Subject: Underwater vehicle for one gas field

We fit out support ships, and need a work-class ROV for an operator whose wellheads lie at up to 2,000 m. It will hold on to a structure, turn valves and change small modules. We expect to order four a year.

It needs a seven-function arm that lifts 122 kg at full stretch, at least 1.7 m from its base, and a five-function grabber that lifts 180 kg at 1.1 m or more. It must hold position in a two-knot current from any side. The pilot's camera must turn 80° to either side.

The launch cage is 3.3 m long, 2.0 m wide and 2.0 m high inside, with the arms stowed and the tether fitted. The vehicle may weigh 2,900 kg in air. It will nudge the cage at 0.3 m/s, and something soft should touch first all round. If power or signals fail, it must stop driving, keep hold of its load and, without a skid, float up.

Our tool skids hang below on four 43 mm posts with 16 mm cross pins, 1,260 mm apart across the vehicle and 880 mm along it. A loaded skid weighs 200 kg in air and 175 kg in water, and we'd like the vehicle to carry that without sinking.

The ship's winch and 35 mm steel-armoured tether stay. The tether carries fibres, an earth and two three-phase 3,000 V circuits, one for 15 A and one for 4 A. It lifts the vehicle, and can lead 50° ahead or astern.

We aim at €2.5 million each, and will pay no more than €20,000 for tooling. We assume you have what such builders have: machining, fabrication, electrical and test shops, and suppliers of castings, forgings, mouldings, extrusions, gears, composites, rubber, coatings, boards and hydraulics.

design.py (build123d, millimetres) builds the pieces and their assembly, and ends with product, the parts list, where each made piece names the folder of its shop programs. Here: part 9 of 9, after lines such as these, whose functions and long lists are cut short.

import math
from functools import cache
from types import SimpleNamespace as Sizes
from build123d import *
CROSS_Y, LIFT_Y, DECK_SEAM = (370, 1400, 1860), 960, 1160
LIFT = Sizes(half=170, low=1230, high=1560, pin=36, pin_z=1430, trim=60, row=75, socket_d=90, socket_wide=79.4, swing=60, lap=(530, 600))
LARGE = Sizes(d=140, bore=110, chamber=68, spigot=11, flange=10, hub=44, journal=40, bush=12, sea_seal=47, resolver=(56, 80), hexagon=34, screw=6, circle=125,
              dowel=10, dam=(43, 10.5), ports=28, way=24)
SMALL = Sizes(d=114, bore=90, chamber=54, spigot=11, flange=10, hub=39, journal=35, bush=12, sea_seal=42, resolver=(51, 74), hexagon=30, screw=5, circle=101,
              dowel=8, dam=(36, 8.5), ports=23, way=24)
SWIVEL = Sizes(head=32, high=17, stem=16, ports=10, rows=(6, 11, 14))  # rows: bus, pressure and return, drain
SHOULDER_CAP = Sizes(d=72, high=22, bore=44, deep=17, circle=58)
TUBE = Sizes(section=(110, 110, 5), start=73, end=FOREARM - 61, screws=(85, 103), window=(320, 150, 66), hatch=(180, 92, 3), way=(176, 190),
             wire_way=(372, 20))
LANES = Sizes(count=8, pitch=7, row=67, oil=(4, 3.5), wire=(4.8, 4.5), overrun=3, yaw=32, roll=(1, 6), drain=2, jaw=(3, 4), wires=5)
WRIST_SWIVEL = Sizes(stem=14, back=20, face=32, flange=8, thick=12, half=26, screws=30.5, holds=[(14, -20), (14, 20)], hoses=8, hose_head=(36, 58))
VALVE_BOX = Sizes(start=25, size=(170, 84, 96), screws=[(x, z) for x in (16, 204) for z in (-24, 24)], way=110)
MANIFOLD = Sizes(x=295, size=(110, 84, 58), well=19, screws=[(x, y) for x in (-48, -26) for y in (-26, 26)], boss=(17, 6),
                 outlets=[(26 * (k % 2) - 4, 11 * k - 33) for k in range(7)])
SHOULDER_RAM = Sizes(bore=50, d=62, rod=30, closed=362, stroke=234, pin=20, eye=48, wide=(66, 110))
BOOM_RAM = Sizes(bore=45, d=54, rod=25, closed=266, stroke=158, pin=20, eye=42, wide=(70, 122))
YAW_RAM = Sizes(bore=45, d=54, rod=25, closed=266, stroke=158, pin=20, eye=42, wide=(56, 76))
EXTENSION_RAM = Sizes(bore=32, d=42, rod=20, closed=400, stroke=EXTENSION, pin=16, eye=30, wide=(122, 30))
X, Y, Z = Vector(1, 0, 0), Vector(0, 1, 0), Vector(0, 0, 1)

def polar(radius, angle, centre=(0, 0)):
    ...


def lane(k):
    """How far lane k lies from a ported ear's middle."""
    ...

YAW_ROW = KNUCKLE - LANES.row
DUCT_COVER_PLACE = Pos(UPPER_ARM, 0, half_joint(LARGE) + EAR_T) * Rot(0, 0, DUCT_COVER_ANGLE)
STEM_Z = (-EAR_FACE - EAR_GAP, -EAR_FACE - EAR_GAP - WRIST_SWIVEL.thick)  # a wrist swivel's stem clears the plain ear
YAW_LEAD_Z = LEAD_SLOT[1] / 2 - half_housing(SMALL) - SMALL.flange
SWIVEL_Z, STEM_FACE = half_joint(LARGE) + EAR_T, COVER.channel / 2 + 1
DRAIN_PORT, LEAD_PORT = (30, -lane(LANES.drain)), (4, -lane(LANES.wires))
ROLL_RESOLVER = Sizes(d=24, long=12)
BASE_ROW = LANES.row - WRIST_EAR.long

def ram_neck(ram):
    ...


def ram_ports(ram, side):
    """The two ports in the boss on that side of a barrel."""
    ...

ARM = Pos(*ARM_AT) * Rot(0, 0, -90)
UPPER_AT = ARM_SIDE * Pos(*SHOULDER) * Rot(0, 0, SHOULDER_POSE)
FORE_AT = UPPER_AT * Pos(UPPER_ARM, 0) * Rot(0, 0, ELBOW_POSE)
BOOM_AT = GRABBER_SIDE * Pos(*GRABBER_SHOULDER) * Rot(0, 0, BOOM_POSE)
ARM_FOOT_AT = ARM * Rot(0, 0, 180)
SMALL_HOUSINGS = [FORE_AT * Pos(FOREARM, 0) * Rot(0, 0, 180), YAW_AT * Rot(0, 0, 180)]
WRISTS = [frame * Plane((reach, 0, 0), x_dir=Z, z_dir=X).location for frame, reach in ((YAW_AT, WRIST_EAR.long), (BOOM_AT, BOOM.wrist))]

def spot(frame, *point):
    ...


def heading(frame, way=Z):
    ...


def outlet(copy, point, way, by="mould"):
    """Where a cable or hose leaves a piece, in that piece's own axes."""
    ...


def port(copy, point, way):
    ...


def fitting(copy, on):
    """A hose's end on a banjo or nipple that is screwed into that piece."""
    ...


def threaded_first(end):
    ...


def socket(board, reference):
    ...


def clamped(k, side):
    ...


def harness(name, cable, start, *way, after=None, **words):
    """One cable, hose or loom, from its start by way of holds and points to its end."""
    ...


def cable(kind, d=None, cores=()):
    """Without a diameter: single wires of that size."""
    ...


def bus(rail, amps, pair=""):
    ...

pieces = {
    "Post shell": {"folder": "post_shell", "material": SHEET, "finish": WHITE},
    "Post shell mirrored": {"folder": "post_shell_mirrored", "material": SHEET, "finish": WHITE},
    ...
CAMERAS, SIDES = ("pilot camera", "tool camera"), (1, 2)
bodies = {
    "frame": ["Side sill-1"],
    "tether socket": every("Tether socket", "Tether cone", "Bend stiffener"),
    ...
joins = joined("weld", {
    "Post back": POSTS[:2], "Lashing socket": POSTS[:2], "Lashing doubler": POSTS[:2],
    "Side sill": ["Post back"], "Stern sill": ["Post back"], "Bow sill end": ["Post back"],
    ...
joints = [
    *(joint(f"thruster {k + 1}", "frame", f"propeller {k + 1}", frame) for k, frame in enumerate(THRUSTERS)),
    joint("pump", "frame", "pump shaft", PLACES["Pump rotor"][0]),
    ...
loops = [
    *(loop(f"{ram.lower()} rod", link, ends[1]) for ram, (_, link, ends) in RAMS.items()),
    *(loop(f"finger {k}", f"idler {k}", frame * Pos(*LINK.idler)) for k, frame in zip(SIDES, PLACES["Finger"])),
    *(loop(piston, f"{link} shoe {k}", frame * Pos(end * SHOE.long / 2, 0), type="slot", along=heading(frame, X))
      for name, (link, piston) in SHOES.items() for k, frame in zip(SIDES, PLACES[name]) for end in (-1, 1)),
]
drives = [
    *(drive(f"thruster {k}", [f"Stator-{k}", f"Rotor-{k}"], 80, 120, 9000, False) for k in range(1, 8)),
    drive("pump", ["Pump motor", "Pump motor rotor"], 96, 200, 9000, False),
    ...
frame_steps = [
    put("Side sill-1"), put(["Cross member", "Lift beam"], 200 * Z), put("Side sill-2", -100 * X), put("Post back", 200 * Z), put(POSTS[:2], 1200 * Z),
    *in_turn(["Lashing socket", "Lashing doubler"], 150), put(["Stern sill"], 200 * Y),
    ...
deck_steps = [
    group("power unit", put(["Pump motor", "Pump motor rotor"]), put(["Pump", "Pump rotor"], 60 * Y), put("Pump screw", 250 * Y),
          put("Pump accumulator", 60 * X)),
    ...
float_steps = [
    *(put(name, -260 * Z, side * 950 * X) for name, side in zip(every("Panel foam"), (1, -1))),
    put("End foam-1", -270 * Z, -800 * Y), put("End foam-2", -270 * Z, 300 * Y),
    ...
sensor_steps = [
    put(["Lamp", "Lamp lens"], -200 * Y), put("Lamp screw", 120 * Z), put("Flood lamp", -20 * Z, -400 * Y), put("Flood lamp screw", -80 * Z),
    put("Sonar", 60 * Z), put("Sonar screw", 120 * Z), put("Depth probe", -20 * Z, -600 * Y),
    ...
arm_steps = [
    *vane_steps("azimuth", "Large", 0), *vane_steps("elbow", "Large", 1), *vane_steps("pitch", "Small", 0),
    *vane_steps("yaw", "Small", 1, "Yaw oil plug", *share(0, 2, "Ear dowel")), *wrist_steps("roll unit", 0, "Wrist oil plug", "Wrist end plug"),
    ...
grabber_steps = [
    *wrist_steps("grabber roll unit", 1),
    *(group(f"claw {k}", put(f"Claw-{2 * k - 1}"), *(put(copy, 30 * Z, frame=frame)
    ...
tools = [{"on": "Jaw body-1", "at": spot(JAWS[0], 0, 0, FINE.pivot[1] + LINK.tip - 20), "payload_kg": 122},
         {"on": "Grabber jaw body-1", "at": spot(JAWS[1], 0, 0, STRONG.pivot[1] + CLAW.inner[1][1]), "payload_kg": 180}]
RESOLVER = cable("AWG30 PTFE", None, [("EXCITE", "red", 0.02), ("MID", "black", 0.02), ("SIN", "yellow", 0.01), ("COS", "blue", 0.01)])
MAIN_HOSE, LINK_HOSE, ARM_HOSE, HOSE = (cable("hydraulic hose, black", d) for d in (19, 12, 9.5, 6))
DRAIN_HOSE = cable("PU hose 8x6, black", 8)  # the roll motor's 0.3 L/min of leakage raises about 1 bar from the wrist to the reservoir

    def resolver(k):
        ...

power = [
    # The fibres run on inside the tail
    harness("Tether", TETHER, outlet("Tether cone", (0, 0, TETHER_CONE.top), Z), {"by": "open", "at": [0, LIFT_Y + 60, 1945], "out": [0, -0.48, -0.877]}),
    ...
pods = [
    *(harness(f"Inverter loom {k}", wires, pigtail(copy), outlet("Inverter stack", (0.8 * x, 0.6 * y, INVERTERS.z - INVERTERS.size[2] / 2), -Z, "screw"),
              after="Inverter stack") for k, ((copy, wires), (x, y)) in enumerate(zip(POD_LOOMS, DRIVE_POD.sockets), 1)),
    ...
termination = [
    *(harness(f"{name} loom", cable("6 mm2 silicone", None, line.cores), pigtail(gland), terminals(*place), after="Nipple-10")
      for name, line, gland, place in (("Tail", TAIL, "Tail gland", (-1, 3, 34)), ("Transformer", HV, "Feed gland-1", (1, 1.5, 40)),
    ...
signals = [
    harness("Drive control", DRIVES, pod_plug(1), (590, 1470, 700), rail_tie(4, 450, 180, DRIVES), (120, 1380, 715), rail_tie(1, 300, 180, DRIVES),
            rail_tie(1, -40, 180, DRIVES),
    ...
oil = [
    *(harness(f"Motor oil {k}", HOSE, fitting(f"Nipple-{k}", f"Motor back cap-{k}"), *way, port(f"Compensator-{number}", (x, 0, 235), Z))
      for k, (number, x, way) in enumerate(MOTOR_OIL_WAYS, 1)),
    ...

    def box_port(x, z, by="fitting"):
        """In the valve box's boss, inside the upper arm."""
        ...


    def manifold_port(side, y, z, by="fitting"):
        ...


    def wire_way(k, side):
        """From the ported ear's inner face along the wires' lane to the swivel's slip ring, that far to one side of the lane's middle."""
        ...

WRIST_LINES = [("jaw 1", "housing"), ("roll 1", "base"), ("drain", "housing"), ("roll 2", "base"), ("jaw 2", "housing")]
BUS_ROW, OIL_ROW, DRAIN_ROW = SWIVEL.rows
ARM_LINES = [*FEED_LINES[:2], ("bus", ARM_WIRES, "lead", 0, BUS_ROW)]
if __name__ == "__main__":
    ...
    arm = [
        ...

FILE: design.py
        *(harness(f"Azimuth {k}", HOSE, port("Valve pack-2", (-100, -100, 40 + 30 * k), -X), (-360 - 55 * k, 420, 220 + 20 * k),
                  fitting(f"Nipple-{k + 7}", "Azimuth housing"), after="Nipple-9") for k in SIDES),
        harness("Azimuth resolver", RESOLVER, outlet("Large resolver stator-1", (LARGE.resolver[1] / 2, 0, 2.6), X, "lead"), spot(ARM_FOOT_AT, 200, 0, 262),
                (-440, 420, 300), outlet("Valve pack-2", (-100, -100, 130), -X), cover="sleeve"),
        harness("Shoulder resolver", RESOLVER, outlet("Shoulder resolver stator", (SHOULDER_CAP.bore / 2, 0, 5), X, "lead"), spot(UPPER_AT, 90, 40, 76),
                outlet("Valve box", (45, 30, VALVE_BOX.size[2] / 2), Z, "solder"), cover="sleeve"),
        *(harness(f"Shoulder {k}", HOSE, box_port(-36, z), spot(UPPER_AT, 350, 42, z),
                  port("Shoulder cylinder rod", (*polar(SHOULDER_RAM.eye / 2, 110), z), (*polar(1, 110), 0)),
                  after="@starboard plate") for k, z in zip(SIDES, (-14, 14))),
        *(harness(f"Upper arm {name}", line, box_port(-22, 1.4 * y, by), spot(UPPER_AT, 600, 90 + y, 20), spot(UPPER_AT * DUCT_COVER_PLACE, 210, -y, -8),
                  spot(UPPER_AT * DUCT_COVER_PLACE, 150, -y, row - 1),
                  {**outlet("Swivel body-2", (0, 0, 0), X, by), "at": spot(UPPER_AT * DUCT_COVER_PLACE, math.sqrt((SWIVEL.head / 2) ** 2 - y * y), -y, row - 2),
                   "out": heading(UPPER_AT * DUCT_COVER_PLACE, X)},
                  after="Valve box", **({} if line.d else {"cover": "sleeve"})) for name, line, by, y, row in ARM_LINES),
        *(harness(f"Forearm {name}", line, port("Swivel stem-2", (STEM_FACE, y, -SWIVEL_Z - row), X), spot(FORE_AT, 150, y, -79), spot(FORE_AT, 183, y, -45),
                  manifold_port(-1, y, -22), after="Swivel stem-2") for name, line, _, y, row in ARM_LINES[:2]),
        harness("Forearm bus", cable("AWG24 PTFE", None, bus("+24V", 0.6)), outlet("Swivel stem-2", (STEM_FACE, 0, -SWIVEL_Z - BUS_ROW), X, "lead"),
                spot(FORE_AT, 150, 0, -72), spot(FORE_AT, TUBE.way[0] - 4, 0, -50), spot(FORE_AT, 215, 5, -38), socket("Arm", "J1"), after="Swivel stem-2",
                cover="sleeve"),
        harness("Valve coils", cable("AWG28 PTFE", None, [("+24V", "red", 0.5), *((f"COIL{k}", "white", 0.05) for k in range(10))]), socket("Arm", "J2"),
                outlet("Forearm manifold", (25, 35, -MANIFOLD.size[2]), -Z, "lead"), after="Arm board screw"),
        harness("Elbow resolver", resolver(0), outlet("Large resolver stator-2", (LARGE.resolver[1] / 2, 0, 2.6), X, "lead"), spot(FORE_AT, 125, 0, -46),
                spot(FORE_AT, 190, -28, -38), threaded_first(socket("Arm", "J3")), after="@elbow", cover="sleeve"),
        harness("Pitch resolver", resolver(2), outlet("Small resolver stator-1", (SMALL.resolver[1] / 2, 0, 2.6), X, "lead"), threaded_first(socket("Arm", "J5")),
                after="@pitch", cover="sleeve"),
        harness("Roll resolver", resolver(3), outlet("Roll motor", (*LEAD_PORT, -ROLL_RESOLVER.long), -Z, "lead"), spot(WRISTS[0], *LEAD_PORT, BASE_ROW),
                *wire_way(1, 0), after="@yaw swivel"),
        harness("Roll resolver link", resolver(3), outlet("Yaw swivel stem", (WRIST_SWIVEL.face, 0, sum(STEM_Z) / 2), X, "lead"),
                *(spot(SMALL_HOUSINGS[1], YAW_ROW + 1, 0, z) for z in (sum(STEM_Z) / 2, lane(LANES.wires))), *wire_way(0, 1.1), after="@yaw feed"),
        harness("Yaw resolver", resolver(1), outlet("Small resolver stator-2", (SMALL.resolver[1] / 2, 0, 2.6), X, "lead"),
                *(spot(SMALL_HOUSINGS[1], YAW_ROW - 1, 0, z) for z in (YAW_LEAD_Z, lane(LANES.wires))), *wire_way(0, -1.1), after="@yaw feed", dressed=True),
        *(harness(f"{name} resolver tail", resolver(k), outlet("Pitch swivel stem", (WRIST_SWIVEL.hose_head[0] / 2, 4 * side, STEM_Z[0] - 3), X, "lead"),
                  *(spot(FORE_AT, TUBE.wire_way[0], y * side, z) for y, z in ((4, 3 - STEM_Z[0]), (4, 40), (40, 10), (40, -40))),
                  threaded_first(socket("Arm", reference)), after="Pitch swivel stem", cover="sleeve", dressed=True)
          for name, k, reference, side in (("Yaw", 1, "J4", -1), ("Roll", 3, "J6", 1))),
        # Under the pitch cover, where nothing moves
        *(harness(f"Wrist {name}", HOSE, fitting(f"Outlet banjo-{k + 1}", "Forearm manifold"),
                  port("Pitch swivel stem", (WRIST_SWIVEL.hose_head[0] / 2, WRIST_SWIVEL.hoses * (k - 3), STEM_Z[1] + 4.5), X), after="Pitch swivel stem")
          for k, name in enumerate(["yaw 1", "yaw 2", *(name for name, _ in WRIST_LINES)])),
        # The wrist's case drains to the reservoir by a line of its own, through the valve pack's drain gallery
        harness("Forearm drain", DRAIN_HOSE, port("Swivel stem-2", (STEM_FACE, 0, -SWIVEL_Z - DRAIN_ROW), X), spot(FORE_AT, 155, 0, -82), spot(FORE_AT, 192, 0, -50),
                manifold_port(-1, 0, -40), after="Swivel stem-2"),
        harness("Upper arm drain", DRAIN_HOSE, box_port(-34, 0), spot(UPPER_AT, 600, 80, 10), spot(UPPER_AT * DUCT_COVER_PLACE, 222, 0, -8),
                spot(UPPER_AT * DUCT_COVER_PLACE, 150, 0, DRAIN_ROW),
                {**port("Swivel body-2", (0, 0, 0), X), "at": spot(UPPER_AT * DUCT_COVER_PLACE, SWIVEL.head / 2, 0, DRAIN_ROW - 1.5),
                 "out": heading(UPPER_AT * DUCT_COVER_PLACE, X)}, after="Valve box"),
        harness("Turret drain", DRAIN_HOSE, port("Swivel body-1", (-SWIVEL.ports, 0, SWIVEL_Z + SWIVEL.high), Z), spot(ARM, -95, 0, 430),
                port("Valve box", (VALVE_BOX.start + 20, VALVE_BOX.size[1] - 5, 0), Y - X), after="Valve box"),
        harness("Pack drain", DRAIN_HOSE, port("Valve pack-2", (-45, 150, 60), Y), port("Reservoir-2", (*polar(122, -115), 70), (*polar(1, -115), 0))),
    ]

    def pack_port(k):
        return port("Valve pack-1", (22 * (k // 2) - 55, -150, 315 - 26 * (k % 2)), -Y)

    def ram_port(name, ram, side, k):
        return port(f"{name} cylinder barrel", ram_ports(ram, side)[k], side * Y)

    WRIST_WAYS = [(1, 8, -1), (1, 8, 1), (3, 7, 1), (4, 6, -1), (4, 6, 1)]  # clamp on the panel, clamp on the boom, and which of their bores
    grabber = [
        *(harness(f"Boom {k + 1}", HOSE, pack_port(k), clamped(0, side), (410, 100, 330), (415, -90, 180), (470, -240, 185),
                  port("Boom cylinder barrel", (ram_neck(BOOM_RAM) + 2, -BOOM_RAM.d / 2 - 9, -9 * side), -X)) for k, side in enumerate((-1, 1))),
        *(harness(f"Extension {k + 1}", HOSE, pack_port(4 + k), clamped(2, side), (500, 100, 400), ram_port("Extension", EXTENSION_RAM, 1, 1 - k))
          for k, side in enumerate((-1, 1))),
        *(harness(f"Grabber yaw {k + 1}", HOSE, pack_port(10 + k), clamped(5, side), (620, 230, 420), ram_port("Yaw", YAW_RAM, -1, k))
          for k, side in enumerate((-1, 1))),
        *(harness(f"Grabber {name}", HOSE, pack_port(2 * panel + (side > 0)), clamped(panel, side), (480, 0, 380), clamped(boom, side),
                  spot(BOOM_AT, 380, 270, 50 - 25 * k), fitting(f"Banjo-{5 - k}", f"Grabber wrist {part}"))
          for k, ((name, part), (panel, boom, side)) in enumerate(zip(WRIST_LINES, WRIST_WAYS))),
    ]

    product = {
        "name": "Work-class ROV",
        "yearly": 4,
        "pieces": pieces,
        "bodies": bodies,
        "joins": joins,
        "joints": joints,
        "loops": loops,
        "drives": drives,
        "tools": tools,
        "balances": True,
        "harnesses": power + termination + pods + signals + oil + arm + grabber,
        "order": frame_steps + deck_steps + float_steps + sensor_steps + arm_steps + grabber_steps,
        "show": [
            {"move": {**{f"thruster {k}": 1440 for k in range(1, 8)}, "pilot camera pan": -25, "pilot camera tilt": 20, "tool camera pan": 20,
                      "tool camera tilt": 10,
                      "pump": 1440, "shoulder": -20, "elbow": 75, "grabber shoulder": -40, "grabber jaw": 17}, "seconds": 2},
            {"move": {**{f"thruster {k}": 2880 for k in range(1, 8)}, "azimuth": 18, "shoulder": -35, "elbow": 105, "wrist pitch": 0,
                      "wrist yaw": 18, "jaw": 16,
                      "pump": 2880, "grabber yaw": -8, "grabber shoulder": -70, "grabber extension": 200, "grabber roll": 40}, "seconds": 2},
            {"move": {"pump": 3960, "wrist pitch": 10, "jaw": 4, "grabber jaw": 3}, "seconds": 1.5},
            {"move": {"pump": 5400, "wrist roll": 360, "grabber extension": 120}, "seconds": 2},
        ],
        "spec": {
            "grams": 2900000,
            "loads": [{"on": "Lift pin-1", "newtons": 30500, "way": [0, 0, 1], "at": [0, LIFT_Y, LIFT.pin_z]},
                      *({"on": tool["on"], "newtons": round(9.81 * tool["payload_kg"]), "way": [0, 0, -1], "at": tool["at"]} for tool in tools),
                      *({"in": f"{name} housing-1", "bar": 207} for name in ("Azimuth", "Elbow", "Pitch", "Yaw"))],
        },
    }
